People who style their hair at home want a corded hair straightener: a hand-held iron that closes on a lock of hair between two heated plates and is drawn down it. They use it for perhaps half an hour at a time, on hair that may still be slightly damp. They need to read the temperature and change it without putting the iron down. The plates must grip a lock evenly along their whole length. The iron must open again by itself, and the cord must not twist up as the wrist turns.

It is a middle-priced product: it should look and feel well made, but cost counts at every piece. The maker is a plastics moulder that assembles small appliances by hand. No plastic piece may need machining after it leaves its tool, and assembly must manage with simple hand tools.

The iron runs from 220 V sockets to NBR 14136 with two poles and no earth, so its insulation alone must protect the user.

| Subject | Target or limit |
|---|---|
| Volume | 200,000 a year |
| Plate face | at least 95 x 28 mm |
| Plate temperature | can be set to 200 °C or more |
| Heating from cold to 150 °C | within 2 minutes |
| Closed body, without cord and its bend sleeve | at most 310 x 45 x 45 mm |
| Mass without cord | at most 250 g |
| Opening by itself | at least 15 degrees |
| Force at the grip to close it | at most 8 N |
| Cord | turns without limit; withstands a 30 N pull |
| Temperature control fails | no fire, no live part exposed |

The designer's answer:

**What the hand and the hair ask for**

The thumb closes the iron some 90 mm ahead of the hinge, while the hair lies about 160 mm ahead. A spring must open the arms from fully closed, yet take no more than 8 N at the thumb. The other loads are the 30 N cord pull and the blow when the arms are let go and snap open.

Heat sets the rest. Metal at up to 230 °C lies a few millimetres from a plastic arm that a hand holds, with mains behind it and no earth.

**One line from cord to tip**

I put the hinge at the cord end, with its axis in the plane where the plate faces meet. Both arms can then use the same plate, carrier and tip retainer at the same positions. The tail reaches 46 mm behind the pin, the boards lie from 15 to 86 mm ahead of it, the plates from 105 to 215 mm, and the tip ends at 227.6 mm.

All electronics sit in one arm, so only two leads cross the hinge. Splitting them between the arms would send signal leads across as well. The display and three keys go in that arm's side wall, because on its back they would lie under the hand. The reach to them is to be tried on a model. Their panel is 11.6 mm high, so the rim rises there to 1.3 mm above the plate's plane. The other arm's rim stays 4.2 mm back from that plane, which leaves 2.9 mm between them when closed.

**Plates that follow the lock**

Rigid plates are simpler, but they close as a wedge. A lock 1 mm thick at their near end leaves 215/105 = 2 mm at the far end, where hair slips through. So each plate floats. Two thin silicone pads, 77 mm apart, push its carrier out against the cover and the tip retainer. It can sink 1 mm or rock before ribs in the shell stop it. I estimate 9 N at the plate for the full millimetre. That is 9 x 160/90 = 16 N at the thumb, plus 6 N for the opening spring.

The plate is 6063 aluminium, 110 x 32 mm. An extrusion gives the 1.5 mm face, the lips that hold it on its carrier and the rails for the heater in one section, which is then sawn, ground and coated. It weighs about 20 g, against 38 g for a solid 4 mm bar. From cold to 230 °C it grows 110 x 23e-6 x 205 = 0.5 mm, so it has 0.4 mm of room at each end.

**Heat in, heat kept out**

A bought 40 W ceramic strip, 70 x 15 x 1.3 mm, lies on each plate's back. A bowed strip of 0.25 mm stainless spring steel, caught in the plate's own rails, presses it flat, so the carrier takes none of that force. Three turns of polyimide tape add a second barrier between heater and plate.

Carriers, plate ends, retainers and both shells are PPS-GF40, since they touch or hold hot pieces. The covers are cheaper flame-retardant PBT-GF30. A mica sheet and an air gap shield each shell's back. How hot the grip gets in half an hour has to be measured. Vapour leaves through six holes in each side of the arm without electronics, and a silicone seal keeps it from the boards in the other.

Each arm has a 240 °C thermal fuse, half sunk in the carrier. Closer to the heater it would act sooner, but it would then sit above its 200 °C holding temperature in normal use.

**Opening and stopping**

A coil spring, 7 mm across in 0.9 mm wire, stands 19 mm ahead of the pin. Further forward it would meet the raised display and need more travel. Its rate is 3.6 N/mm. From 22 mm free it is 18.5 mm long with the arms open and 13.6 mm closed, so it gives 12.6 and 30 N. At the thumb that is 12.6 x 18.3/90 = 2.6 N and 30 x 19/90 = 6.3 N. Solid length is about 9 mm.

The opening stop is the moving arm's heel, 26 mm behind the pin, which lands on the cord cover. A stop on the hinge lug's rim, at 11 mm, would take 2.3 times the force. I estimate 230 N at the heel when the arms snap open. The fixed lugs need notches in the moving shell's side walls just there, so its ears run on inside as webs, to the heel and into the handle, and carry the load past the notches. That they and the cord cover last is still to be worked out. The landing is just low enough for 15 degrees. Under it the cord cover stays 1.6 mm thick, which leaves 1.5 mm above the swivel's live band. The cover's two screw heads lie 1.1 mm below the open heel; with their seats 0.7 mm higher, it would come within half a millimetre of them.

The pin is 4.85 mm brass in bores moulded to 5 mm, which avoids reaming. The spring presses the play to one side.

**A cord that never winds up**

A fixed cord with a strain relief would twist. I use a bought swivel cord set with a centre prong and a band, on which two bronze leaves rub. The plug's flange pulls against the cord cover's rear wall, which backs onto a solid ring of the shell. Over half a ring from 9.3 to 12 mm across, 30 N is 1.3 MPa. Bending stresses the wall's inner lip to about 6 MPa, and PBT-GF30 breaks at some 100 MPa.

**Pieces for 200,000 a year**

Housing pieces are injection moulded. Covers and retainers pull straight from the tool; the shells need side cores for hinge bores, vents, panel and tail, and the hinge caps for their barbs. Shells and covers are painted, and the hinge caps and tail collar are chrome-plated ABS. Stamping suits the contacts and pressure strips. Heaters, fuses, thermistor, LCD, switches, cord set and screws are bought. All 15 tapping screws are 2.2 mm, in two lengths.

**Building it**

1. Wrap each heater, lay it on its plate and slide the pressure strip over it. Bed the fuse in the carrier, slide the plate on and close its tip end.
2. Complete the moving arm.
3. Fit window, keys, mica and pads into the other shell. Lay in the display board, then the soldered harness with main board, contacts, seal and plate unit. Screw on retainer and cover.
4. Fit the collar, the swivel plug and the cord cover.
5. Stand the spring in its seat, bring the arms together, push in the pin, tighten its screw and snap on the caps.

**Check against the brief**

- Volume: the processes suit 200,000 a year; not costed.
- Plate face: met, 110 x 32 mm, of which 29 mm is flat between rounded edges.
- Even grip: to be tested. A 1 mm lock tilts each plate by (1 - 105/215)/2 = 0.26 mm, within its float.
- Temperature: settings go up to 230 °C; to be tested. The heater is 40 mm shorter than the plate, so measure the ends too.
- Heating: to be tested. Plate and heater need about 22 J/K x 125 K = 2.8 kJ, or about a minute at 50 W before losses.
- Closed body: met, about 282 x 38 x 40 mm with the swivel's knuckle.
- Mass: estimated at 220 g; to be weighed.
- Opening: not surely met, as it is drawn at exactly 15 degrees. That parts the plates by 42 mm at their middle. Fully open, the spring still turns the moving arm with 12.6 x 18.3 = 231 N mm, against 0.93 N x 130 mm = 121 N mm for the arm's own weight when it lies on top. The drag of hinge and leads is to be tested. The angle has nothing to spare, and 0.1 mm at the heel is 0.2 degrees. So the heel must be set back in its tool by the sum of the tolerances there, and the angle measured on the first mouldings.
- Closing force: missed at the worst place. It is 6.3 N at the middle of the dimpled thumb area just before the plates meet, and 30 x 19/75 = 7.6 N at its hinge end, 75 mm from the pin. With the moving arm underneath, its weight adds 121/75 = 1.6 N there. A softer spring must be worked out that opens the arms yet gives at most (8 x 75 - 121)/19 = 25 N closed, tolerance included, and the force then measured.
- Cord: endless turning met; the 30 N pull met by calculation at the cord cover, to be tested for the bought cord set.
- Insulation: not shown. Distances to live parts have to be worked out, and high-voltage tests made, hot and damp.
- Failed control: missed. I expect the carrier's flanges to melt, at about 280 °C, before the fuse opens. The iron is then scrap, and melted flanges would let go of a plate with its live heater. So before release the heaters must become self-limiting PTC ones that level off well below 280 °C on uncontrolled mains. Their thickness, heating time and top setting have to be worked out and tested, and the test must show that nothing live is bared.

The model doesn't have the PTC heaters yet: it still has the 40 W ones that don't limit themselves.

Other points remain open. With the arms open, the spring shows through a 2 mm gap in front, between its seat and its cup. One thermistor serves both plates, so the moving arm's plate is not measured. If its heater is much the stronger, its thermal fuse may reach its 200 °C holding temperature on the top setting. So the heaters must be matched, to a tolerance not yet set, or that arm needs its own thermistor. Pin play in the ears alone lets the tip move sideways by 0.15/24.8 x 228 = 1.4 mm each way. The webs are as thick as the ears and may leave sink marks on the painted back; their roots must then be thinned. The PBT covers touch the carriers' rear tabs, whose temperature must be measured. If it is too high for PBT, they must be PPS too. A blown thermal fuse cannot be replaced by itself.

design.py (build123d, millimetres) builds the pieces and their assembly, and ends with product, the parts list, where each made piece names the folder of its shop programs. Its other words: bodies: what moves as one, the first standing still; joins: how the copies of a body hold; joints: a tree, each at 0 in the pose drawn; holds_by: the pair that keeps a setting, or hand, or load; stops: copies that meet at the end of a range; springs: their two ends; cables: drawn only; order: each copy with the way it comes from, and how far; show: about six seconds of the product at work; stands: false if it is held, hung or bolted down; bends: pressed aside as the other moves; yearly: how many are made in a year; spec: the ratings, loads, sizes and flows of such a product. Part 1 of 2:

FILE: design.py
"""Corded hair straightener with floating 32 mm plates, a side display and a swivel cord."""
import math
from functools import cache

from build123d import *


# In each arm x runs from the hinge to the tip, z = 0 is the plate's face, and the arm lies below it.
OPEN, HINGE_HEIGHT = 15, 95  # degrees between the arms at rest; the hinge above the floor
WALL, SKIN, RIB, DRAFT, PLAY = 1.8, 1.6, 1.2, 1, 0.15  # of shells, covers and ribs
TOP, DEEP = 12, -22  # above and below all that is moulded

# Shells
HALF, TIP, TIP_R, TIP_LEAN, CORNER_R, RIM_R, TAPER_FROM = 17, 227.6, 33, 4, 2, 1, -6
RIM, CONTROL_RIM, VENTED_RIM, HUMP = -5.8, -3, -4.2, 1.3
TAIL, TAIL_Z, TAIL_R, HEEL, HEEL_HALF = -34, -9, 12, -26, 12.5
# Each side ends in a shoulder, an arc through these x, z. A step in from it, the back rises with a rounded edge.
SHOULDER, STEP, BACK_R = [(-40, -10), (120, -15.3), (235, -12.3)], 0.8, 2.5
INSIDE_R = 2.2
# The back is a half oval that flows along these guide rows: x, half width, level of its centre, level of its crown.
FORE_BACK = [(20, 18, -13, -18), (125, 18, -18, -20.5), (232, 18, -11, -16.5)]
CONTROL_BACK = [(-36, 11.8, -9, -21), (-28, 15.5, -8, -20.5), (-20, 19, -8, -19.5), (-10, 19, -8, -18.5), *FORE_BACK]
VENTED_BACK = [(-28, 14, -10, -13), (-22, 17, -9, -13.5), (-16, 19, -9.5, -17.5), (-8, 19, -9.5, -17), *FORE_BACK]
# The rims seen from the side: x, z, corner radius.
SEAM = [(-22, TAIL_Z, 0), (-19, CONTROL_RIM, 0)]
CONTROL_LINE = [(-70, TAIL_Z, 0), *SEAM, (26, CONTROL_RIM, 2), (28.5, HUMP, 3), (86, HUMP, 5), (87.8, RIM, 2.5)]
VENTED_LINE = [(-70, VENTED_RIM, 0), (81, VENTED_RIM, 6), (86.5, RIM, 6)]
NUB_X, NUB_R, NUB_LENGTH = 217.3, 1.6, 4.1
VENT_X, VENT_Z, VENT_PITCH, VENTS, VENT_SIZE = 159.5, -10, 17, 6, (4.4, 2.5)
DIMPLE_X, DIMPLE_PITCH, DIMPLES, DIMPLE_R, DIMPLE_DEPTH = 90.5, (7.7, 6), (5, 4), 2, 0.4

# Thread-forming screws of 2.2 mm; each place is x, y and the level of the head's seat.
SCREW_D, SCREW, SHORT_SCREW, PILOT, CLEAR, BOSS_D = 2.2, 6.5, 5, 1.8, 2.5, 4.4
WELL_D, WELL, WELL_FLOOR, TUBE_D = 4.8, 1.9, 1.3, 7
TIP_SCREW = (222.2, 0, RIM - WELL)
FRONT_SCREWS = [(93.8, y, RIM - WELL) for y in (-9, 9)]
CONTROL_SCREWS = FRONT_SCREWS + [(8, y, CONTROL_RIM - WELL) for y in (-7.5, 7.5)]
VENTED_SCREWS = FRONT_SCREWS + [(36, 0, VENTED_RIM - WELL)]
CORD_SCREWS = [(-23, y, -5.1) for y in (-8.4, 8.4)]  # their heads stay 1.1 clear of the open heel

# Hinge: outer lugs on the control shell, ears inside them on the vented shell.
LUG_R, LUG_FACE, CAP_R, CAP_T, SEAT_D, SEAT_TOP, SPRING_X = 11.2, 17.7, 9.3, 1.3, 11.2, 4.5, 19
LUG_IN, LUG_FLOOR, RECESS_R, EAR_R, EAR_T, EAR_GAP = 13.7, 15.2, 8.4, 5.6, 2.2, 0.2
WEB_REAR, WEB_FRONT, WEB_R, WEB_KNEE, WEB_HEEL = -5, -6.4, 2.5, 12, 8  # the ears' webs pass under the caps' catches and the cover
BORE, PIN_D = 5, 4.85  # the bores are moulded to size, and the opening spring takes up their play
PIN_HEAD_D, PIN_HEAD, PIN_CHAMFER, PIN_LENGTH = 7, 1.2, 0.4, 2 * LUG_FLOOR + 0.2
PIN_THREAD, TAP_DEPTH, TAP_DRILL, DRILL_DEPTH, PIN_SINK, WASHER_T = 3, 7, 2.5, 9, 3.2, 0.5
KNURL_D, KNURL_L, KNURL_LEAD = BORE + 0.05, 1.2, 0.4
SCREEN_X, VENTED_COVER_FROM = BORE / 2 + 1.2, EAR_R + 2.1
HOOK_AT, HOOK_T, HOOK_W, BARB, CATCH_Y = 8, 1.1, 3, 0.55, 11.6
SPRING_D, SPRING_WIRE, SPRING_COILS, SPRING_FREE = 7, 0.9, 8, 22  # 3 to 6 N at the grip
SEAT_BORE, CUP_X, CUP_D, CUP_BORE, CUP_FLOOR = 8.8, 19.4, 15.4, 13, -12

# Plates and what carries them
PLATE_X, PLATE_L, PLATE_W, PLATE_H, PLATE_R = 160, 110, 32, 4, 1.5
END_WALL, END_CAP, END_INSET, END_UNDER = 3.2, 1.2, 0.3, -4.6  # the black ends, behind the plate and before it, lie just inside its outline
END_LEG, TIP_TAB, TIP_TAB_Y = (18.8, 4), 5, 7.5
PLATE_ROOM = 0.4  # at each end, as the plate grows by 0.5 when hot
RIDGE_W, RIDGE_ARCH, RIDGE_R, RIDGE_TOP, GUARD_X, GUARD_W, GUARD_TOP = 3.1, 0.6, 2.5, -1.2, 94.5, 11, -2
PLATE_T, SKIRT, LIP_IN, LIP_Z, RAIL, RAIL_STEP, RAIL_Z = 1.5, 1.1, 13.6, -3, 1, 0.8, -4.6
HEATER, TERMINAL, TERMINAL_Y, SENSOR, FILM, FILM_TAIL = (70, 15, 1.3), (4, 2.6, 1.4), 4, (3, 2, 2), 0.15, 5
SLEEVING_D, SLEEVING = 1.7, [(-35, -0.5), (-42, -0.5), (-46, -3.2)]  # over each of the heater's leads: x, z from its back
TRAY_Z, TRAY_T, TRAY_HALF, TRAY_DRAFT, TRAY_R, TAB, WIRE_WINDOW = RIM - SKIN, 1.3, 13, 3, 0.7, (3, 8), (-48, 10, 19)
STRIP_X, STRIP_T, STRIP_W, STRIP_FLAT, STRIP_RUN, STRIP_PRESS, STRIP_R, STRIP_LIP, STRIP_HOLE, STRIP_HOLE_AT = 3, 0.25, 18, 8, 13.5, 0.9, 1.5, 2.2, 4, 4.6
FUSE_D, FUSE_L, FUSE_LEAD, FUSE_WIRE, FUSE_WRAP, CRIMP_D, CRIMP_L = 4, 11, 11, 1, 48, 2.2, 6
FLOAT, PAD_XS, PAD_H, PAD_WALL, PAD_SQUEEZE = 1, (PLATE_X - 38.5, PLATE_X + 38.5), 4.5, 0.6, 0.4
PEG_D, GUIDE_D, MICA = 3.6, 2.6, (100, 24, 0.4)
STOP_FROM = 10  # the float's stops reach from here to the wall, under the tray's sides
HEATER_Z, FLANGE_Z, TRAY_UNDER = -PLATE_T - FILM - HEATER[2], LIP_Z + PLAY, TRAY_Z - TRAY_T
STRIP_RISE, CRIMP_END = HEATER_Z - FILM - RAIL_Z - STRIP_T, FUSE_L / 2 + FUSE_LEAD + CRIMP_L / 2
PAD_Z = TRAY_UNDER + PAD_SQUEEZE - PAD_H
COVER_END, RETAINER_FROM = PLATE_X - PLATE_L / 2 - PLATE_ROOM - END_WALL - 0.4, PLATE_X + PLATE_L / 2 + END_CAP + PLATE_ROOM

# Display and keys, in the control arm's side
KEY_Z, PANEL_X, PANEL, PANEL_DEPTH = -6, 57.2, (55.6, 11.6), 0.3
WINDOW_X, WINDOW, WINDOW_R = 69.8, (27.4, 8.8), 3
KEY_XS, KEY_TURNS, KEY_PROUD = (51.4, 44.2, 34.6), (0, 180, 0), 0.6
SET_KEY, POWER_KEY = (4.8, 8, 0.8, 2.2), (7.4, 4.2, 1.8, 1.8)  # length, width, corner radius at the back and at the front
FLANGE, FLANGE_T, KEY_TRAVEL, SWITCH, LCD = 0.8, 1, 0.25, (4.2, 3.2, 2.5), (26, 9, 2.4)
KEY_PLAY = 0.3  # between a key's flange and the wall, so that no tolerance holds a switch down
KEY_Y = HALF - WALL - KEY_PLAY - FLANGE_T
WINDOW_Y = HALF - WALL - 0.1 - FLANGE_T  # bonded to the wall, clear of the LCD's glass

# Boards (x from, x to, across from, across to), their wire pads, and the seal before them
BOARD_T, BOARD_Z, BOARD_SPAN, BOARD_SCREWS = 1.2, -9.3, (15, 85, -13.5, 8.2), [(19, -2.5), (60, 4.2)]
DISPLAY_Y, DISPLAY_SPAN, DISPLAY_CORNER = KEY_Y - SWITCH[2], (27.7, 85.7, -5.5, 7), 4.5
PADS = {"L": (18, -11), "N": (18, 5.5), "fuse out": (82.5, -11.3), "fuse in": (82.5, -6.3), "hot 1": (82.5, -3), "hot 2": (79, -6.3),
        "cold 1": (82.5, 2.2), "cold 2": (82.5, 5.6), "sensor": (54.2, 6), "sensor ground": (51, 6)}
LINK_XS, LINK_MAIN, LINK_DISPLAY = [35 + 3 * k for k in range(5)], 6, -3.8
SEAL_X, SEAL_HALF, SEAL_Z, SEAL_SQUEEZE, SEAL_PITCH, SEAL_LEVEL, LEAD_D, FINE_D = 89.5, 5.4, -11.6, 0.7, 1.7, -9.6, 1.1, 0.7
SEAL_LEADS = [((k - 2.5) * SEAL_PITCH, d) for k, d in enumerate((LEAD_D, LEAD_D, LEAD_D, FINE_D, FINE_D, LEAD_D))]
SHEATH_D, SHEATH_BORE, SHEATH_SPAN, SHEATH_TOP, SHEATH_BEND, SADDLE_X = 4, 2, (-7.5, 11), 3.5, 5.5, 8
SHEATH_Z = CONTROL_RIM - SKIN - SHEATH_D / 2 + 0.4

# Tail and swivel
COLLAR_L, COLLAR_T, COLLAR_SLIT, BEAD, SPIGOT_END = 7.5, 1.1, 1, 0.4, -46
KNUCKLE_X, SLEEVE_BEND, SLEEVE_TURN, SLEEVE_L, SLEEVE_D, CORD_D = -49, 60, -16, 40, (13, 9.5), 6
JOURNAL_D, NECK_D, FLANGE_D, BAND_D, BAND_X, PRONG_D, PRONG_X = 16, 9, 12, 5.6, -26, 2.5, -15
BAY, HOOD_END, HOOD_HALF, HOOD_Z, TONGUE_HALF = (-20, 9), -10, 12.8, -6.5, LUG_IN - EAR_T - 0.5  # hood and tongue roof the contacts' bay
CONTROL_COVER_FROM = HOOD_END + 0.6  # leaves room for the stub of its gate
NOSE_D, NOSE_X, NOSE_PLAY = 4.2, -19.5, 0.1  # the plug's nose runs between two steadies here, which keep it on both leaves
CONTACT_T, CONTACT_W, CONTACT_L, CONTACT_EYE, CONTACT_TAG, TAG_W, TAG_HOLE = 0.4, 3.2, 15, 5.6, 5.8, 2.4, 1.1
CONTACT_ANGLE, CONTACT_PRESS, FORK_AT = 28, 0.6, 4  # each leaf presses with 1.3 N or more

BELOW, ABOVE = (Align.CENTER, Align.CENTER, Align.MAX), (Align.CENTER, Align.CENTER, Align.MIN)


def sin(angle):
    return math.sin(math.radians(angle))


def cos(angle):
    return math.cos(math.radians(angle))


def tan(angle):
    return math.tan(math.radians(angle))


SWING = Rot(0, -OPEN, 0) * Rot(180, 0, 0)  # the vented arm, seen from the control arm
TAIL_AXIS = Axis((0, 0, TAIL_Z), (1, 0, 0))
SPRING_FOOT, SPRING_HEAD = Vector(SPRING_X, 0, CONTROL_RIM + 0.6), (SWING * Pos(CUP_X, 0, CUP_FLOOR + 0.8)).position
SPRING_LENGTH = (SPRING_HEAD - SPRING_FOOT).length
SPRING_PLACE = Location(Plane(SPRING_FOOT, x_dir=(0, 1, 0), z_dir=SPRING_HEAD - SPRING_FOOT))
# Each contact leaf is drawn into the band or prong that it presses on.
CONTACTS = [Pos(x, 0, TAIL_Z - d / 2 + CONTACT_PRESS - CONTACT_T) * Rot(0, 0, way * CONTACT_ANGLE) * Pos(CONTACT_L, 0, 0)
            for x, d, way in ((BAND_X, BAND_D, 1), (PRONG_X, PRONG_D, -1))]


# ---------------------------------------------------------------- features that several pieces share

def side(y, x=0, z=0, way=1):
    """A plane across the hinge axis that faces out of one side of the arm."""
    return Plane((x, way * y, z), x_dir=(1, 0, 0), z_dir=(0, way, 0))


def post(x, y, length, width, end, root=DEEP, draft=0.5):
    """A rib with draft from its root, of these sizes at its free end."""
    height = abs(end - root)
    with BuildPart() as rib:
        with BuildSketch(Plane((x, y, root), x_dir=(1, 0, 0), z_dir=(0, 0, end - root))):
            Rectangle(length + 2 * height * tan(draft), width + 2 * height * tan(draft))
        extrude(amount=height, taper=draft)
    return rib.part


def peg(x, y, d, end, root=DEEP, draft=0.6):
    """A round boss with draft from its root, d across at its free end."""
    height = abs(end - root)
    return Solid.make_cone(d / 2 + height * tan(draft), d / 2, height, Plane((x, y, root), z_dir=(0, 0, end - root)))


def boss(x, y, top):
    """A screw boss, cored down to the wall."""
    return peg(x, y, BOSS_D, top) - peg(x, y, PILOT - 2 * (top - DEEP) * tan(0.5), DEEP, top, 0.5)


def well(x, y, seat):
    """The recess for a screw's head, and the hole through its floor."""
    return peg(x, y, WELL_D, seat, TOP) + Solid.make_cylinder(CLEAR / 2, 3, Plane((x, y, seat + 1), z_dir=(0, 0, -1)))


def plan_outline(end, end_half, half=HALF):
    """An arm seen from its face, before its tip is rounded off."""
    with BuildSketch() as outline:
        with BuildLine():
            Polyline((TAPER_FROM, half), (TIP + 5, half), (TIP + 5, -half), (TAPER_FROM, -half))
            for way in (1, -1):
                TangentArc((TAPER_FROM, way * half), (end, way * end_half), tangent=(-1, 0))
            Line((end, end_half), (end, -end_half))
        make_face()
    return outline.sketch


@cache
def plan(vented, inset=0, step=0):
    """That outline as a prism which narrows toward the back by the draft, with an arched tip that leans in. A step narrows its sides only."""
    with BuildPart() as past_tip:
        with Locations((TIP, 0, 0)):
            Box(TIP_R, 3 * HALF, 50)
        with Locations((TIP - TIP_R, 0, RIM)):
            Cone(TIP_R - inset - 35 * tan(TIP_LEAN), TIP_R - inset + 35 * tan(TIP_LEAN), 70, rotation=(0, 0, 180), mode=Mode.SUBTRACT)
    with BuildPart() as prism:
        with BuildSketch(Plane.XY.offset(TOP)):
            add(plan_outline(HEEL, HEEL_HALF - step, HALF - step) if vented else plan_outline(TAIL, TAIL_R - step / 2, HALF - step))
            offset(amount=(TOP - RIM) * tan(DRAFT) - inset, kind=Kind.INTERSECTION)
        extrude(amount=DEEP - TOP, taper=DRAFT)
        add(past_tip.part, mode=Mode.SUBTRACT)
        fillet([edge for edge in prism.edges() if edge.center().X > NUB_X and DEEP + 1 < edge.center().Z < TOP - 1], BACK_R + 0.5 if step else INSIDE_R + 0.4 if inset else CORNER_R)
    return prism.part


@cache
def back_face(vented, inset=0):
    net = []
    for x, half, centre, crown in VENTED_BACK if vented else CONTROL_BACK:
        y, z = half - inset, centre + (crown + inset - centre) * 4 / 3
        net.append([(x, -y, centre), (x, -0.95 * y, z), (x, 0.95 * y, z), (x, y, centre)])
    return Face.make_bezier_surface(net)


@cache
def form(vented, inset=0, step=0):
    """An arm's solid form, with flat sides and a crowned back that has a rounded edge, made smaller all round by inset."""
    with BuildPart() as body:
        extrude(back_face(vented, inset), amount=TOP - DEEP, dir=(0, 0, 1))
        add(plan(vented, inset, step), mode=Mode.INTERSECT)
        back = body.faces().filter_by(GeomType.BEZIER)[0]
        fillet([edge for edge in back.edges() if edge.center().X > HEEL + WALL + 1], INSIDE_R if inset else BACK_R)
    return body.part


def sides(vented):
    """An arm's full width, from its face down to the shoulder."""
    with BuildPart() as band:
        with BuildSketch(Plane.XZ):
            with BuildLine():
                ThreePointArc(*SHOULDER)
                Polyline(SHOULDER[-1], (SHOULDER[-1][0], TOP), (SHOULDER[0][0], TOP), SHOULDER[0])
            make_face()
        extrude(amount=2 * HALF, both=True)
        add(plan(vented), mode=Mode.INTERSECT)
    return band.part


def under(line, inset=0):
    """All that lies under a line in side view, or inset under it."""
    with BuildPart() as below:
        with BuildSketch(Plane.XZ) as profile:
            Polygon((line[0][0], -50), (TIP + 30, -50), (TIP + 30, line[-1][1]), *(p[:2] for p in reversed(line)), align=None)
            for x, z, radius in line:
                if radius:
                    fillet(profile.vertices().sort_by_distance((x, z, 0))[0], radius)
            if inset:
                offset(amount=-inset, kind=Kind.INTERSECTION)
        extrude(amount=50, both=True)
    return below.part


def nub():
    """The small foot on which the tip rests when the iron lies on its side."""
    with BuildPart() as foot:
        with BuildSketch(Plane.YZ) as half:
            Polygon((0, -NUB_LENGTH), (NUB_R / 2, -NUB_LENGTH), (NUB_R, -0.1), (NUB_R, 1.1), (0, 1.1), align=None)
            fillet([v for v in half.vertices() if v.X > 0 and abs(v.Y) > 1], 0.8)
        revolve(axis=Axis.Z)
    return foot.part


def trough(vented, seats):
    """What both shells share: the wall, the nubs, screw bosses, pegs and ribs for the float pads and mica, and the float's stops."""
    screws = [TIP_SCREW, *(VENTED_SCREWS if vented else CONTROL_SCREWS + CORD_SCREWS)]
    with BuildPart() as inside:
        add([boss(x, y, seat - WELL_FLOOR) for x, y, seat in screws])
        add(post(TIP_SCREW[0] + BOSS_D / 2 + 1, 0, 3, RIB, TIP_SCREW[2] - WELL_FLOOR - 0.5))
        for x in PAD_XS:
            add([peg(x, 0, PEG_D - 0.3, TRAY_UNDER - FLOAT - 0.2), post(x, 0, RIB, 2 * HALF, PAD_Z - MICA[2]), post(x, 0, 12, RIB, PAD_Z - MICA[2])])
            add(peg(x, 0, GUIDE_D - 0.2, TRAY_Z + 0.3, PAD_Z))
            add([post(x, way * (STOP_FROM + 4), RIB - 0.1, 8, TRAY_UNDER - FLOAT) for way in (1, -1)])
        add(seats)
        add(form(vented, WALL / 2), mode=Mode.INTERSECT)
    with BuildPart() as shell:
        add([form(vented, step=STEP), sides(vented)])
        add(form(vented, WALL), mode=Mode.SUBTRACT)
        add(under(VENTED_LINE if vented else CONTROL_LINE), mode=Mode.INTERSECT)
        add(inside.part)
        with GridLocations(1, 2 * HALF + 0.2, 1, 2), Locations((NUB_X, 0, RIM)):
            add(nub())
        # from nub to nub, the tip's rim is rounded off
        apex = shell.edges().sort_by_distance((TIP, 0, RIM))[0]
        fillet(apex, RIM_R)
    return shell.part


def lug_outline(radius):
    """Round about the pin, and wider toward its root."""
    with BuildSketch() as outline:
        with BuildLine():
            arc = CenterArc((0, 0), radius, 3, 174)
            spread = radius * cos(3) + (radius * sin(3) - DEEP) * tan(3)
            Polyline(arc @ 1, (-spread, DEEP), (spread, DEEP), arc @ 0)
        make_face()
    return outline.sketch


def lug(radius, inner, outer, way):
    """A hinge lug between two levels of y, thicker toward its root."""
    with BuildPart() as ear:
        with BuildSketch(Plane.XZ):
            add(lug_outline(radius))
        extrude(amount=HALF + 2, both=True)
        add(post(0, way * (inner + outer) / 2, 40, outer - inner - 2 * TOP * tan(0.5), TOP), mode=Mode.INTERSECT)
    return ear.part


def webbed_ear(way):
    """An ear that runs on as a web to the heel and into the handle, and so carries the arm past its notch when the heel strikes the stop."""
    y, toe = way * (LUG_IN - EAR_GAP - EAR_T / 2), WEB_KNEE + WEB_FRONT - DEEP
    with BuildPart() as ear:
        with BuildSketch(Plane.XY.offset(DEEP)):
            with BuildLine():
                FilletPolyline((HEEL, way * WEB_HEEL), (-WEB_KNEE, y), (toe, y), radius=20)
            trace(line_width=EAR_T - 2 * DEEP * tan(0.5))
        extrude(amount=TOP - DEEP, taper=0.5)
        with BuildSketch(Plane.XZ) as profile:
            Polygon((HEEL, DEEP), (toe, DEEP), (WEB_KNEE, WEB_FRONT), (0, WEB_FRONT), (0, WEB_REAR), (HEEL, WEB_REAR), align=None)
            add(lug_outline(EAR_R))
            fillet([v for v in profile.vertices() if v.X > HEEL + 1 and DEEP + 1 < v.Y < 0], WEB_R)
        extrude(amount=HALF, both=True, mode=Mode.INTERSECT)
    return ear.part


def window_outline():
    with BuildSketch() as shape:
        Rectangle(*WINDOW)
        fillet(shape.vertices().sort_by_distance((WINDOW[0], -WINDOW[1], 0))[0], WINDOW_R)
        fillet([v for v in shape.vertices() if abs(v.X * v.Y) > WINDOW[0] * WINDOW[1] / 4 - 0.1], 1.2)
    return shape.sketch


def key_outline(size):
    length, width, back, front = size
    with BuildSketch() as shape:
        Rectangle(length, width)
        fillet(shape.vertices().group_by(Axis.X)[0], back)
        fillet(shape.vertices().group_by(Axis.X)[-1], front)
    return shape.sketch


def hinge_cuts(way):
    """In an outer lug: the cap's recess, the bore and two slots for the cap's hooks."""
    slot = HOOK_T + BARB + 0.15
    with BuildPart() as cuts:
        with BuildSketch(side(LUG_FLOOR, way=way)):
            Circle(RECESS_R)
        extrude(amount=5)
        with BuildSketch(side(LUG_IN - 0.6, way=way)):
            Circle(BORE / 2)
            with GridLocations(2 * HOOK_AT + 0.1 - slot, 1, 2, 1):
                Rectangle(slot, HOOK_W + 0.4)
        extrude(amount=3)
    return cuts.part


def panel_cuts():
    """The shallow control panel, with openings for the window and three keys."""
    with BuildPart() as cuts:
        with BuildSketch(side(HALF - PANEL_DEPTH, PANEL_X, KEY_Z)):
            RectangleRounded(*PANEL, 3.5)
        extrude(amount=3)
        for x, turn, outline in zip((WINDOW_X, *KEY_XS), (0, *KEY_TURNS), (window_outline(), *map(key_outline, (SET_KEY, SET_KEY, POWER_KEY)))):
            with BuildSketch(side(KEY_Y + 0.5, x, KEY_Z)):
                add(outline, rotation=turn)
                offset(amount=PLAY)
            extrude(amount=3)
    return cuts.part

def tail_bore():
    """The bearing of the swivel plug."""
    step, small, large = TAIL - 1.5, FLANGE_D / 2 + PLAY, JOURNAL_D / 2 + PLAY
    with BuildPart() as bore:
        with BuildSketch(Plane.XY.offset(TAIL_Z)):
            Polygon((SPIGOT_END - 3, 0), (TAIL + 2.5, 0), (TAIL + 2.5, small), (step, small + 0.05), (step, large), (SPIGOT_END - 3, large + 0.15), align=None)
        revolve(axis=TAIL_AXIS)
    return bore.part

def vent_cuts(way):
    """Through one side of the vented shell: six vapour holes and the bore of the ear."""
    with BuildPart() as cuts:
        with BuildSketch(side(HALF - WALL - 0.8, VENT_X, VENT_Z, way)):
            with GridLocations(VENT_PITCH, 1, VENTS, 1):
                Ellipse(VENT_SIZE[0] / 2, VENT_SIZE[1] / 2)
        with BuildSketch(side(LUG_IN - EAR_T - 1, way=way)):
            Circle(BORE / 2)
        extrude(amount=11)
    return cuts.part


# ---------------------------------------------------------------- housing

def make_control_shell():
    x0, x1, _, foot = DISPLAY_SPAN
    behind, underside = DISPLAY_Y - BOARD_T - 0.1, BOARD_Z - BOARD_T
    with BuildPart() as seats:
        # bosses and rests of the main board and the swivel contacts
        add([boss(x, y, underside) for x, y in BOARD_SCREWS] + [boss(*contact.position) for contact in CONTACTS])
        add([post(x, y, RIB, 5, underside) for x, y in ((40, -13.5), (72, -13.5), (76, 5), (23, 5))])
        # a fork round each contact's tag aims its leaf, and keeps it from turning with its screw
        fork = post(FORK_AT, 0, RIB, TAG_W + 4, CONTACT_T + 0.8, DEEP - TAIL_Z) - post(FORK_AT, 0, 3, TAG_W + 0.15, 0, 3)
        add([contact * fork for contact in CONTACTS])
        # side walls of the contacts' bay, and the lower steady of the plug's nose
        add([post(sum(BAY) / 2, way * (TONGUE_HALF + 0.9), BAY[1] - BAY[0], 1, HOOD_Z - 0.1) for way in (1, -1)])
        add(post(NOSE_X, 0, RIB, 1.6, TAIL_Z - NOSE_D / 2 - NOSE_PLAY))
        # two slotted posts for the display board, and one behind its keys, all with a lead-in
        add([post(x, behind + 2.5, 2.4, 8, KEY_Z - 1.5) for x in (x0 - 0.1, x1 + 0.1)])
        slot = ((x0 + x1) / 2, DISPLAY_Y - BOARD_T / 2, x1 - x0 + 0.4, BOARD_T + 0.2)
        add([post(*slot, KEY_Z - foot, 0), post(*slot, KEY_Z - 2.4, KEY_Z - 1.4, 30)], mode=Mode.SUBTRACT)
        add(post(KEY_XS[0] - 3, behind - 0.75, 10, 1.4, KEY_Z + 1))
        add(post(*slot, KEY_Z - 0.2, KEY_Z + 1.1, 30), mode=Mode.SUBTRACT)
        # saddle in which the cover clamps the sleeve of the leads that cross the hinge
        add(post(SADDLE_X, 0, RIB, SHEATH_D + 3, SHEATH_Z - 0.3))
        with Locations((SADDLE_X, 0, SHEATH_Z)):
            Cylinder(SHEATH_D / 2, 4, rotation=(0, 90, 0), mode=Mode.SUBTRACT)
        # ledges under the cover
        add([post(x, way * (HALF - WALL), RIB, 2.2, top - SKIN) for x, way, top in ((22, 1, CONTROL_RIM), (22, -1, CONTROL_RIM), (45, -1, HUMP), (68, -1, HUMP))])
        # bulkhead between plate and boards, notched for the seal
        add(post(SEAL_X, 0, RIB, 2 * HALF, TRAY_Z))
        add(post(SEAL_X, 0, 3, 2 * SEAL_HALF, SEAL_Z, 0), mode=Mode.SUBTRACT)
        # outer lugs, with the ribs behind which the caps' hooks catch
        add([lug(LUG_R, LUG_IN, HALF + 1, way) for way in (1, -1)])
        add([post(x * (HOOK_AT + 0.8), way * (CATCH_Y + 1.5), 1.4, 3, HOOK_W / 2 + 0.7) for x in (1, -1) for way in (1, -1)])
    with BuildPart() as spigot:
        # round tail, with a groove and a bead for the collar
        groove, bead = TAIL_R - COLLAR_T - 0.05, TAIL - COLLAR_L - 0.3
        with BuildSketch(Plane.XY.offset(TAIL_Z)):
            Polygon((SPIGOT_END, 0), (TAIL + 1, 0), (TAIL + 1, groove), (bead, groove), (bead, groove + BEAD), (SPIGOT_END + 1.4, groove + BEAD),
                    (SPIGOT_END + 0.1, groove - 0.3), (SPIGOT_END, JOURNAL_D / 2), align=None)
        revolve(axis=TAIL_AXIS)
        add(post(TAIL + 5, 0, 10, 30, TAIL_Z, TOP), mode=Mode.SUBTRACT)
    with BuildPart() as shell:
        add([trough(False, seats.part), spigot.part])
        with BuildSketch(side(LUG_FLOOR + 0.5), side(LUG_FLOOR + 0.5, way=-1)):
            Circle(LUG_R - 0.1)
        extrude(amount=LUG_FACE - LUG_FLOOR - 0.5)
        add([hinge_cuts(1), hinge_cuts(-1), panel_cuts(), tail_bore()], mode=Mode.SUBTRACT)
    return shell.part


def make_vented_shell():
    with BuildPart() as seats:
        add([webbed_ear(way) for way in (1, -1)])
        # a rib under the spring's cup, and ledges under the cover
        add(post(CUP_X, 0, RIB, 12, CUP_FLOOR - SKIN))
        add([post(x, way * (HALF - WALL), RIB, 2.2, VENTED_RIM - SKIN) for x in (22, 60) for way in (1, -1)])
    with BuildPart() as shell:
        add(trough(True, seats.part))
        # the webs are rounded into the back and the heel's wall
        roots = [(0, LUG_IN - EAR_GAP - EAR_T, -14), *((HEEL + WALL, WEB_HEEL + k * EAR_T / 2, -8) for k in (1, -1))]
        fillet([shell.edges().sort_by_distance((x, way * y, z))[0] for x, y, z in roots for way in (1, -1)], WALL / 2)
        # notches for the outer lugs
        with BuildSketch(side(LUG_IN + 0.2), side(LUG_IN + 0.2, way=-1)):
            Circle(LUG_R + 0.3)
        extrude(amount=5, mode=Mode.SUBTRACT)
        add([vent_cuts(1), vent_cuts(-1)], mode=Mode.SUBTRACT)
        # dimples for the thumb
        hits = [back_face(True).find_intersection_points(Axis(p.position + (DIMPLE_X, 0, 0), (0, 0, -1)))[0] for p in GridLocations(*DIMPLE_PITCH, *DIMPLES).local_locations]
        with Locations(*(point - normal * (DIMPLE_R - DIMPLE_DEPTH) for point, normal in hits)):
            Sphere(DIMPLE_R, rotation=(90, 0, 0), mode=Mode.SUBTRACT)
    return shell.part


def lid(vented, start, end, screws):
    """A skin that follows the rim inside a shell, with a tube under each screw."""
    line = VENTED_LINE if vented else CONTROL_LINE
    with BuildPart() as skin:
        add(under(line))
        add(under(line, SKIN), mode=Mode.SUBTRACT)
        with Locations(((start + end) / 2, 0)):
            Box(end - start, 50, 50, mode=Mode.INTERSECT)
        add([peg(x, y, TUBE_D, seat - WELL_FLOOR, seat + 1) for x, y, seat in screws])
        add(plan(vented, WALL + PLAY), mode=Mode.INTERSECT)
        # room for the outer lugs
        with GridLocations(1, 2 * LUG_IN + 9.4, 1, 2):
            Box(2 * LUG_R + 1.2, 10, 50, mode=Mode.SUBTRACT)
    return skin.part


def make_control_cover():
    with BuildPart() as cover:
        add(lid(False, CONTROL_COVER_FROM, COVER_END, CONTROL_SCREWS))
        # between the ears it runs on as a tongue over the contacts, with two skirts, and a notch that the leads' sleeve fills
        add([post(-1, way * (TONGUE_HALF - 0.7), 2 * HOOK_AT, 1, HOOD_Z - 1, CONTROL_RIM - 0.5) for way in (1, -1)])
        with GridLocations(1, 2 * TONGUE_HALF + 10, 1, 2):
            Box(2 * HOOK_AT + 3.8, 10, 50, mode=Mode.SUBTRACT)
        with BuildSketch(Plane((SHEATH_SPAN[0], 0, CONTROL_RIM))):
            SlotCenterToCenter(SHEATH_D + 0.4, SHEATH_D + 0.2)
        extrude(amount=-SKIN, mode=Mode.SUBTRACT)
        # a lip that screens the hinge pin and the leads
        add(post(SCREEN_X, 0, RIB, 2 * TONGUE_HALF - 0.2, 3, CONTROL_RIM - 0.5))
        # the spring's seat, its floor square to the spring and its bore flared, as the spring leans when the arms are open
        add(peg(SPRING_X, 0, SEAT_D, SEAT_TOP, CONTROL_RIM - 0.5))
        add(peg(SPRING_X, 0, SEAT_BORE, CONTROL_RIM, TOP, 3), mode=Mode.SUBTRACT)
        with Locations(SPRING_PLACE):
            Cylinder(SEAT_BORE / 2 + 0.3, 1.4, align=BELOW)
        add([well(*screw) for screw in CONTROL_SCREWS], mode=Mode.SUBTRACT)
    return cover.part


def make_vented_cover():
    with BuildPart() as cover:
        add(lid(True, VENTED_COVER_FROM, COVER_END, VENTED_SCREWS))
        # hollow guard that keeps the fingers from the plate
        with BuildSketch(Plane((GUARD_X, 0, RIM))):
            RectangleRounded(GUARD_W, 28, 4.5)
        extrude(amount=GUARD_TOP - RIM, taper=30)
        fillet(cover.edges().group_by(Axis.Z)[-1], 2)
        add(post(GUARD_X, 0, 5, 9, GUARD_TOP - SKIN, draft=DRAFT), mode=Mode.SUBTRACT)
        # cup over the spring's seat, with a pip in the spring's end
        middle = VENTED_RIM - SKIN / 2
        add([peg(CUP_X, 0, CUP_D + 0.1, 0, middle), peg(CUP_X, 0, CUP_D, CUP_FLOOR - SKIN, middle)])
        fillet([edge for edge in cover.edges().filter_by(GeomType.CIRCLE) if abs(edge.arc_center.X - CUP_X) < 0.1 and 0.1 < abs(edge.arc_center.Z - middle) < SKIN], SKIN / 2)
        add(peg(CUP_X, 0, CUP_BORE, CUP_FLOOR, TOP), mode=Mode.SUBTRACT)
        with Locations(SWING.inverse() * SPRING_PLACE * Pos(0, 0, SPRING_LENGTH)):
            Cylinder(CUP_BORE / 2 + 0.4, SKIN, align=ABOVE)
            Cone(SPRING_D / 2 - SPRING_WIRE - 0.7, SPRING_D / 2 - SPRING_WIRE - 0.2, 1.8, align=BELOW)
        add([well(*screw) for screw in VENTED_SCREWS], mode=Mode.SUBTRACT)
    return cover.part


def tail_form(inset, end):
    """The upper half of the round tail, made smaller by inset."""
    with BuildPart() as tail:
        with BuildSketch(Plane.XY.offset(TAIL_Z)):
            with Locations((0, -inset)):
                add(plan_outline(TAIL, TAIL_R))
            with Locations((TAIL, 0)):
                Rectangle(end - TAIL, 30, align=Align.MIN, mode=Mode.INTERSECT)
        revolve(axis=TAIL_AXIS, revolution_arc=180)
        add(post(TAIL + PLAY + inset - 5, 0, 10, 50, TAIL_Z - 1, TOP), mode=Mode.SUBTRACT)
    return tail.part


def heel_room(grow=0):
    """The room that the heel takes when the iron is open."""
    with BuildPart() as room:
        with Locations(SWING * Pos(HEEL - 0.4 - grow, 0, VENTED_RIM + grow)):
            Box(50, 50, 30, align=(Align.MIN, Align.CENTER, Align.MAX))
    return room.part


def seam_line():
    """The cord cover's lower edge: level with the tail's axis, then up the shell's slope."""
    (x0, z0, _), (x1, z1, _) = SEAM
    return [(-70, z0, 0), (x0 - 0.1, z0, 0), (x0 - 0.1 + (x1 - x0) * (TOP - z0) / (z1 - z0), TOP, 0)]


def make_cord_cover():
    hood_from = SEAM[0][0]
    with BuildPart() as room:
        add([tail_form(SKIN, hood_from + 0.5), post((hood_from - 1 + HOOD_END - SKIN) / 2, 0, HOOD_END - SKIN - hood_from + 1, 2 * (HOOD_HALF - SKIN) - 0.2, TOP)])
        add([heel_room(SKIN), *(peg(x, y, TUBE_D, seat - WELL_FLOOR, TOP) for x, y, seat in CORD_SCREWS)], mode=Mode.SUBTRACT)
    with BuildPart() as cover:
        add(tail_form(0, HOOD_END - SKIN))
        add(under(seam_line()), mode=Mode.SUBTRACT)
        # hood over the contacts, shut in front down to the control cover's tongue
        add(post((hood_from + HOOD_END) / 2, 0, HOOD_END - hood_from, 2 * HOOD_HALF, HOOD_Z, TOP))
        add(room.part, mode=Mode.SUBTRACT)
        # upper steady of the plug's nose
        add(post(NOSE_X, 0, RIB - 0.2, NOSE_D, TAIL_Z + NOSE_D / 2 + NOSE_PLAY, TOP))
        add([heel_room(), *(well(*screw) for screw in CORD_SCREWS)], mode=Mode.SUBTRACT)
        # the rear wall is a fork in the neck of the plug
        with Locations((TAIL, 0, TAIL_Z)):
            Cylinder(NECK_D / 2 + PLAY, 6, rotation=(0, 90, 0), mode=Mode.SUBTRACT)
    return cover.part


def make_tip_retainer():
    half, height = HALF - WALL - 0.3, RIDGE_TOP - RIM
    with BuildPart() as ridge:
        # it stops the plate's end: flat on that side, arched toward the tip, and rounded all over
        with BuildSketch(Plane((RETAINER_FROM, 0, RIM))):
            with BuildLine():
                arch = ThreePointArc((RIDGE_W - RIDGE_ARCH, -HALF), (RIDGE_W, 0), (RIDGE_W - RIDGE_ARCH, HALF))
                Polyline(arch @ 1, (-RIDGE_W, HALF), (-RIDGE_W, -HALF), arch @ 0)
            make_face()
        extrude(amount=height + 1, taper=10)
        with BuildSketch(Plane((RETAINER_FROM + 0.05, 0, RIM), x_dir=(0, 1, 0), z_dir=(cos(DRAFT), 0, -sin(DRAFT)))) as front:
            Trapezoid(2 * half, height, 85, align=(Align.CENTER, Align.MIN))
            fillet(front.vertices().group_by(Axis.Y)[-1], RIDGE_R)
        extrude(amount=2 * RIDGE_W, mode=Mode.INTERSECT)
        fillet([edge for edge in ridge.edges() if edge.length > half and edge.center().Z > RIM + 1], 0.8)
    with BuildPart() as retainer:
        add([lid(False, RETAINER_FROM, TIP, [TIP_SCREW]), ridge.part])
        add(well(*TIP_SCREW), mode=Mode.SUBTRACT)
    return retainer.part


def make_hinge_cap():
    catch = CATCH_Y - LUG_FACE - 0.1
    with BuildPart() as hooks:
        with BuildSketch(Plane.XZ):
            Polygon((HOOK_AT - HOOK_T - 0.05, 0), (HOOK_AT - HOOK_T + 0.05, catch - 1.5), (HOOK_AT - 0.1, catch - 1.5), (HOOK_AT + BARB, catch - 0.3),
                    (HOOK_AT + BARB, catch), (HOOK_AT, catch), (HOOK_AT, 0), align=None)
            mirror(about=Plane.YZ)
        extrude(amount=HOOK_W, both=True)
        add(post(0, 0, 2 * CAP_R, HOOK_W - 0.1, catch - 2, 0), mode=Mode.INTERSECT)
    with BuildPart() as cap:
        Cylinder(CAP_R, CAP_T, align=ABOVE)
        fillet(cap.edges().group_by(Axis.Z)[-1], 0.7)
        # a pocket clears the screw's head, two arcs centre the cap in the recess, and two hooks hold it
        Cylinder(PIN_HEAD_D / 2, 0.15, align=ABOVE, mode=Mode.SUBTRACT)
        with BuildSketch():
            with BuildLine(mode=Mode.PRIVATE):
                arcs = [CenterArc((0, 0), RECESS_R - 0.1 - RIB / 2, start, 90) for start in (45, 225)]
            for arc in arcs:
                SlotArc(arc, RIB)
        extrude(amount=-1.2)
        add(hooks.part)
    return cap.part


def make_collar():
    with BuildPart() as collar:
        add(peg(0, 0, 2 * TAIL_R - 0.1, COLLAR_L, 0))
        add(peg(0, 0, 2 * (TAIL_R - COLLAR_T), COLLAR_L, 0), mode=Mode.SUBTRACT)
        # the slit lets it spring over the tail's bead
        add(post(TAIL_R, 0, 6, COLLAR_SLIT, COLLAR_L + 1, -1), mode=Mode.SUBTRACT)
    return collar.part


def make_hinge_pin():
    with BuildPart() as pin:
        Cylinder(PIN_HEAD_D / 2, PIN_HEAD, align=BELOW)
        Cylinder(PIN_D / 2, PIN_LENGTH, align=ABOVE)
        chamfer(pin.edges().group_by(Axis.Z)[-1], PIN_CHAMFER)
        # the knurl, 5.3 over its crests, bites into the lug and holds the pin while its screw is tightened
        add(turned((KNURL_D / 2, 0), (KNURL_D / 2, KNURL_L), (PIN_D / 2, KNURL_L + KNURL_LEAD)))
        with Locations((0, 0, PIN_LENGTH)):
            Cylinder(PIN_THREAD / 2, TAP_DEPTH, align=BELOW, mode=Mode.SUBTRACT)
            Cylinder(TAP_DRILL / 2, DRILL_DEPTH, align=BELOW, mode=Mode.SUBTRACT)
        with Locations((0, 0, PIN_LENGTH - DRILL_DEPTH)):
            Cone(0, TAP_DRILL / 2, TAP_DRILL / 2 / tan(59), align=BELOW, mode=Mode.SUBTRACT)
        with Locations((0, 0, PIN_LENGTH)):
            Cone(0, PIN_SINK / 2, PIN_SINK / 2 / tan(30), align=BELOW, mode=Mode.SUBTRACT)
    return pin.part


def tube(outer, inner, length):
    with BuildPart() as ring:
        Cylinder(outer / 2, length, align=ABOVE)
        Cylinder(inner / 2, length, align=ABOVE, mode=Mode.SUBTRACT)
    return ring.part


def make_opening_spring():
    """The coil, drawn as the room that it takes with the arms open."""
    return tube(SPRING_D, SPRING_D - 2 * SPRING_WIRE, SPRING_LENGTH)


# ---------------------------------------------------------------- plates

def plate_section():
    """The extruded section: face, two skirts with lips, and two rails, which guide the heater and are grooved for the pressure strip."""
    edge, rail, groove = PLATE_W / 2, HEATER[1] / 2 + FILM + 0.2, STRIP_W / 2 + 0.2
    right = [(rail, -PLATE_T), (rail, -PLATE_T - RAIL_STEP), (groove, -PLATE_T - RAIL_STEP), (groove, RAIL_Z), (rail, RAIL_Z), (rail, RAIL_Z - RAIL),
             (groove + RAIL, RAIL_Z - RAIL), (groove + RAIL, -PLATE_T), (edge - SKIRT, -PLATE_T),
             (edge - SKIRT, LIP_Z), (LIP_IN, LIP_Z), (LIP_IN, -PLATE_H), (edge, -PLATE_H), (edge, 0)]
    with BuildSketch() as section:
        Polygon(*right, *((-y, z) for y, z in reversed(right)), align=None)
        fillet(section.vertices().group_by(Axis.Y)[-1], PLATE_R)
        fillet([v for v in section.vertices() if round(v.Y, 2) in (-PLATE_H, RAIL_Z - RAIL, -PLATE_T - RAIL_STEP)], 0.4)
    return section.sketch


def make_plate():
    with BuildPart() as plate:
        with BuildSketch(Plane.YZ):
            add(plate_section())
        extrude(amount=PLATE_L / 2, both=True)
    return plate.part


def end_piece(thickness, bottom, draft):
    """A black end from x = 0 outward: as wide as the plate, with rounded edges, and as narrow as the tray where it sinks into the shell."""
    with BuildPart() as end:
        add(post(thickness / 2, 0, thickness, PLATE_W - 2 * END_INSET, -END_INSET, bottom, draft))
        fillet([edge for edge in end.edges() if edge.center().X > 0.1 and edge.center().Z > bottom + 0.1], min(thickness - 0.2, 2))
        with BuildSketch(Plane.YZ):
            waist = TRAY_HALF + (END_UNDER - TRAY_UNDER) * tan(TRAY_DRAFT)
            Polygon((TRAY_HALF, TRAY_UNDER), (HALF, TRAY_UNDER), (HALF, END_UNDER), (waist, END_UNDER), align=None)
            mirror(about=Plane.YZ)
        extrude(amount=5, both=True, mode=Mode.SUBTRACT)
    return end.part

def make_plate_end():
    """It shuts the plate's channel at the tip, and floats with the plate."""
    with BuildPart() as cap:
        add(end_piece(END_CAP, TRAY_Z + PLAY, 0))
        # two legs run in the rails' grooves up to the pressure strip's lip, and the retainer's ridge keeps them in
        with BuildSketch(Plane((0, 0, (RAIL_Z - PLATE_T - RAIL_STEP) / 2), x_dir=(0, 1, 0), z_dir=(-1, 0, 0))):
            with GridLocations(STRIP_W + 0.2 - END_LEG[1], 1, 2, 1):
                RectangleRounded(END_LEG[1], -RAIL_Z - PLATE_T - RAIL_STEP - 0.2, 0.7)
        extrude(amount=END_LEG[0], taper=0.7)
    return cap.part

def make_plate_carrier():
    end, top, flange, seat = PLATE_L / 2, -PLATE_T, PLATE_W / 2 - SKIRT - 0.2, FUSE_D / 2 + FILM + 0.1
    waist = TRAY_HALF + (FLANGE_Z - TRAY_UNDER) * tan(TRAY_DRAFT)
    with BuildPart() as carrier:
        # tray, whose flanges run in the plate's lips and bear its back
        with BuildSketch(Plane.YZ.offset(-end - 1)) as section:
            right = [(TRAY_HALF, TRAY_UNDER), (waist, FLANGE_Z), (flange, FLANGE_Z), (flange, top), (TRAY_HALF - 0.9, top), (TRAY_HALF - 1.2, TRAY_Z)]
            Polygon(*right, *((-y, z) for y, z in reversed(right)), align=None)
            fillet(section.vertices().group_by(Axis.Y)[1], TRAY_R)
            fillet(section.vertices().group_by(Axis.Y)[0], 2 * TRAY_R)
        extrude(amount=PLATE_L + 2)
        add(post(end + 4.8, 0, 10, 40, TRAY_UNDER - 1, 0), mode=Mode.SUBTRACT)
        add(Pos(-end - PLATE_ROOM, 0) * Rot(0, 0, 180) * end_piece(END_WALL, TRAY_UNDER, 0.5))
        # a tab under the cover, and two under the retainer
        with Locations((-end - END_WALL, 0, TRAY_Z)):
            Box(2 * TAB[0] + 1, TAB[1], TRAY_T, align=BELOW)
        with Locations((end + END_CAP, 0, TRAY_Z)), GridLocations(1, 2 * TIP_TAB_Y, 1, 2):
            Box(2 * TAB[0] + 1, TIP_TAB, TRAY_T, align=BELOW)
        # trough for the thermal fuse, which keeps it under its holding temperature on the top setting
        for radius, mode in ((seat + TRAY_T, Mode.ADD), (seat, Mode.SUBTRACT)):
            with BuildSketch(Plane.XY.offset(TRAY_Z)):
                SlotOverall(FUSE_WRAP + 2 * radius, 2 * radius)
                split(bisect_by=Plane.XZ)
            revolve(axis=Axis((0, 0, TRAY_Z), (1, 0, 0)), revolution_arc=180, mode=mode)
        with BuildSketch(Plane((WIRE_WINDOW[0], 0, TRAY_Z))):
            RectangleRounded(*WIRE_WINDOW[1:], 2)
        # a hole and a slot slide on the shell's two guide pins
        with BuildSketch(Plane.XY.offset(TRAY_Z)):
            with Locations((PAD_XS[0] - PLATE_X, 0)):
                Circle(GUIDE_D / 2 + 0.1)
            with Locations((PAD_XS[1] - PLATE_X, 0)):
                SlotOverall(GUIDE_D + 0.9, GUIDE_D + 0.2)
        extrude(amount=-TRAY_T, mode=Mode.SUBTRACT)
    return carrier.part


def make_pressure_strip():
    """A double bow that its own preload holds in the plate's rails: its two crests are bent STRIP_PRESS higher than they sit, and press the heater to the plate with 30 N.
    It is pushed in until its lip meets the heater's end, so that it stays clear of the terminals."""
    knee, crest, foot = ((STRIP_FLAT / 2 + k * STRIP_RUN, z + STRIP_T / 2) for k, z in enumerate((0, STRIP_RISE, 0)))
    lip = foot[0] + STRIP_R + STRIP_T
    with BuildPart() as strip:
        with BuildSketch(Plane.XZ):
            with BuildLine():
                FilletPolyline(*((-x, z) for x, z in (foot, crest, knee)), knee, crest, (lip, foot[1] - (lip - foot[0]) * STRIP_RISE / STRIP_RUN), (lip, STRIP_LIP),
                               radius=STRIP_R + STRIP_T / 2)
            trace(line_width=STRIP_T)
        extrude(amount=STRIP_W / 2, both=True)
        # pilot holes; the thermistor reaches the heater's middle through either
        with GridLocations(1, 2 * STRIP_HOLE_AT, 1, 2):
            Hole(STRIP_HOLE / 2)
    return strip.part


def make_float_pad():
    """A thin tube of 40 Shore A. Two hold a plate out with 2.6 N and give 1 mm under 9 N, which is 22 N at the grip."""
    with BuildPart() as pad:
        Cylinder(4.5, 0.8, align=ABOVE)
        Cylinder(PEG_D / 2 + PAD_WALL, PAD_H, align=ABOVE)
        Hole(PEG_D / 2)
    return pad.part


def make_vapour_seal():
    height = TRAY_Z + SEAL_SQUEEZE - SEAL_Z
    with BuildPart() as seal:
        Box(RIB + 0.2, 2 * SEAL_HALF, height, align=ABOVE)
        with Locations((0, 0, -1)), GridLocations(RIB + 1.2, 1, 2, 1):
            Box(1, 2 * SEAL_HALF + 2, height + 1, align=ABOVE)
        # each lead is threaded through a hole smaller than itself
        with BuildSketch(Plane.YZ):
            for y, d in SEAL_LEADS:
                with Locations((y, SEAL_LEVEL - SEAL_Z)):
                    Circle(0.85 * d / 2)
        extrude(amount=3, both=True, mode=Mode.SUBTRACT)
    return seal.part


# ---------------------------------------------------------------- controls and contacts

def flanged(outline, flange, height, edge):
    """The window or a key: a plug in the wall's opening, with a flange behind the wall."""
    with BuildPart() as plug:
        with BuildSketch():
            add(outline)
            offset(amount=FLANGE)
        extrude(amount=flange)
        with BuildSketch(Plane.XY.offset(flange)):
            add(outline)
        extrude(amount=height - flange)
        draft([face for face in plug.faces() if flange + 0.1 < face.center().Z < height - 0.1], Plane.XY.offset(flange), DRAFT)
        fillet(plug.edges().group_by(Axis.Z)[-1], edge)
    return plug.part


def make_window():
    with BuildPart() as window:
        add(flanged(window_outline(), FLANGE_T, HALF - PANEL_DEPTH - WINDOW_Y, 0.2))
        with BuildSketch():
            add(window_outline())
            offset(amount=-0.7)
        extrude(amount=1.2, mode=Mode.SUBTRACT)
    return window.part


def key(size):
    height, (length, width) = HALF + KEY_PROUD - KEY_Y, size[:2]
    with BuildPart() as button:
        add(flanged(key_outline(size), FLANGE_T, height, 0.5))
        # cored out on both sides of the web that presses the switch
        with BuildSketch():
            add(key_outline((length - 2.2, width - 2.2, *(max(corner - 1.1, 0.3) for corner in size[2:]))))
            Rectangle(*((1.2, width) if length > width else (length, 1.2)), mode=Mode.SUBTRACT)
        extrude(amount=height - 1.3, mode=Mode.SUBTRACT)
    return button.part


def make_set_key():
    return key(SET_KEY)


def make_power_key():
    return key(POWER_KEY)


def main_board_corners():
    x0, x1, y0, y1 = BOARD_SPAN
    return [(x0, y0), (x1, y0), (x1, y1), (x0, y1)]


def display_board_corners():
    x0, x1, y0, y1 = DISPLAY_SPAN
    return [(x0, y0 + DISPLAY_CORNER), (x0 + DISPLAY_CORNER, y0), (x1 - DISPLAY_CORNER, y0), (x1, y0 + DISPLAY_CORNER), (x1, y1), (x0, y1)]


def make_main_board():
    with BuildPart() as board:
        with BuildSketch():
            Polygon(*main_board_corners(), align=None)
            with Locations(*BOARD_SCREWS):
                Circle(CLEAR / 2, mode=Mode.SUBTRACT)
        extrude(amount=BOARD_T)
    return board.part


def make_display_board():
    with BuildPart() as board:
        with BuildSketch():
            Polygon(*display_board_corners(), align=None)
        extrude(amount=BOARD_T)
    return board.part


def contact_outline():
    """A leaf, an eye for the screw and a tag for the lead."""
    with BuildSketch() as blank:
        SlotCenterPoint((-CONTACT_L / 2, 0), (0, 0), CONTACT_W)
        SlotCenterPoint((CONTACT_TAG / 2, 0), (0, 0), TAG_W)
        Circle(CONTACT_EYE / 2)
        fillet([v for v in blank.vertices() if abs(v.X) < CONTACT_EYE / 2 and abs(v.Y) > 1], 0.6)
    return blank.sketch


def make_swivel_contact():
    with BuildPart() as contact:
        with BuildSketch():
            add(contact_outline())
            Circle(CLEAR / 2, mode=Mode.SUBTRACT)
            with Locations((CONTACT_TAG, 0)):
                Circle(TAG_HOLE / 2, mode=Mode.SUBTRACT)
        extrude(amount=CONTACT_T)
    return contact.part


# ---------------------------------------------------------------- bought parts

def turned(*profile):
    """A round part along z from its half section: radius, z."""
    with BuildPart() as part:
        with BuildSketch(Plane.XZ):
            Polygon((0, profile[0][1]), *profile, (0, profile[-1][1]), align=None)
        revolve(axis=Axis.Z)
    return part.part


def make_screw(length=SCREW):
    """Pan-head tapping screw with a cross recess."""
    with BuildPart() as screw:
        add(turned((0.2, -length), (SCREW_D / 2, 1.8 - length), (SCREW_D / 2, 0), (2.1, 0), (2.1, 1.05), (1.4, 1.8)))
        with Locations((0, 0, 1.8)):
            Box(2.2, 0.5, 1, align=BELOW, mode=Mode.SUBTRACT)
            Box(0.5, 2.2, 1, align=BELOW, mode=Mode.SUBTRACT)
    return screw.part


def make_hinge_screw():
    """ISO 7380 M3 x 6."""
    with BuildPart() as screw:
        add(turned((1.15, -6), (PIN_THREAD / 2, -5.65), (PIN_THREAD / 2, 0), (2.85, 0), (2.85, 0.4), (2.2, 1.2), (1.4, 1.65)))
        with BuildSketch(Plane.XY.offset(1.65)):
            RegularPolygon(1, 6, major_radius=False)
        extrude(amount=-1.1, mode=Mode.SUBTRACT)
    return screw.part


def block(size):
    with BuildPart() as part:
        Box(*size, align=ABOVE)
    return part.part


def make_heater():
    """Metal-ceramic strip. Its leads leave from two potted terminals on its back, in sleeving that takes them 3 mm clear of the plate."""
    with BuildPart() as heater:
        add(block(HEATER))
        with Locations(((TERMINAL[0] - HEATER[0]) / 2, 0)), GridLocations(1, 2 * TERMINAL_Y, 1, 2):
            Box(*TERMINAL, align=BELOW)
        for y in (TERMINAL_Y, -TERMINAL_Y):
            with BuildLine() as path:
                FilletPolyline(*((x, y, z) for x, z in SLEEVING), radius=3)
            with BuildSketch(Plane(path.line @ 0, z_dir=path.line % 0)):
                Circle(SLEEVING_D / 2)
            sweep(path=path.line)
    return heater.part


def make_heater_wrap():
    """Three turns of polyimide tape part the heater from plate and strip. They are folded shut in front, and reach past the terminals."""
    half, tail = HEATER[0] / 2, -HEATER[0] / 2 - FILM_TAIL
    with BuildPart() as wrap:
        with BuildSketch(Plane.XZ):
            Polygon((tail, -TERMINAL[2]), (TERMINAL[0] - half, -TERMINAL[2]), (TERMINAL[0] + 2 - half, 0), (half, 0), (half, HEATER[2]), (tail, HEATER[2]), align=None)
        extrude(amount=HEATER[1] / 2, both=True)
        offset(amount=FILM, openings=wrap.faces().sort_by(Axis.X)[0], kind=Kind.INTERSECTION)
    return wrap.part


def make_heat_shield():
    with BuildPart() as mica:
        add(block(MICA))
        with Locations(*((x - PLATE_X, 0) for x in PAD_XS)):
            Hole(PEG_D / 2 + 0.2)
            with GridLocations(1, 2 * STOP_FROM + 5.2, 1, 2):
                Box(RIB + 0.8, 6, 2, mode=Mode.SUBTRACT)
    return mica.part


def make_thermal_fuse():
    body, end, wire = FUSE_L / 2, FUSE_L / 2 + FUSE_LEAD, FUSE_WIRE / 2
    return turned((wire, -end), (wire, -body), (FUSE_D / 2, -body), (FUSE_D / 2, body), (wire, body), (wire, end))


def make_lead_sleeve():
    """It grips the two leads that cross the hinge, and carries them round the pin."""
    with BuildPart() as sleeve:
        with BuildLine(Plane.XZ) as path:
            FilletPolyline((SHEATH_SPAN[1], SHEATH_Z), (SHEATH_SPAN[0], SHEATH_Z), (SHEATH_SPAN[0], SHEATH_TOP), radius=SHEATH_BEND)
        with BuildSketch(Plane((SHEATH_SPAN[1], 0, SHEATH_Z), z_dir=(1, 0, 0))):
            Circle(SHEATH_D / 2)
            Circle(SHEATH_BORE / 2, mode=Mode.SUBTRACT)
        sweep(path=path.line)
    return sleeve.part


def make_switch():
    """Tactile switch, 4.2 x 3.2 x 2.5, without its plunger."""
    with BuildPart() as switch:
        add(block((*SWITCH[:2], SWITCH[2] - 0.6)))
        with Locations((0, 0, 1 - KEY_TRAVEL)):
            Cylinder(1.15, 2, align=ABOVE, mode=Mode.SUBTRACT)
    return switch.part


SLEEVE = Pos(0, 0, KNUCKLE_X) * Rot(0, 180 - SLEEVE_BEND, 0)  # in the plug, whose z runs along the tail
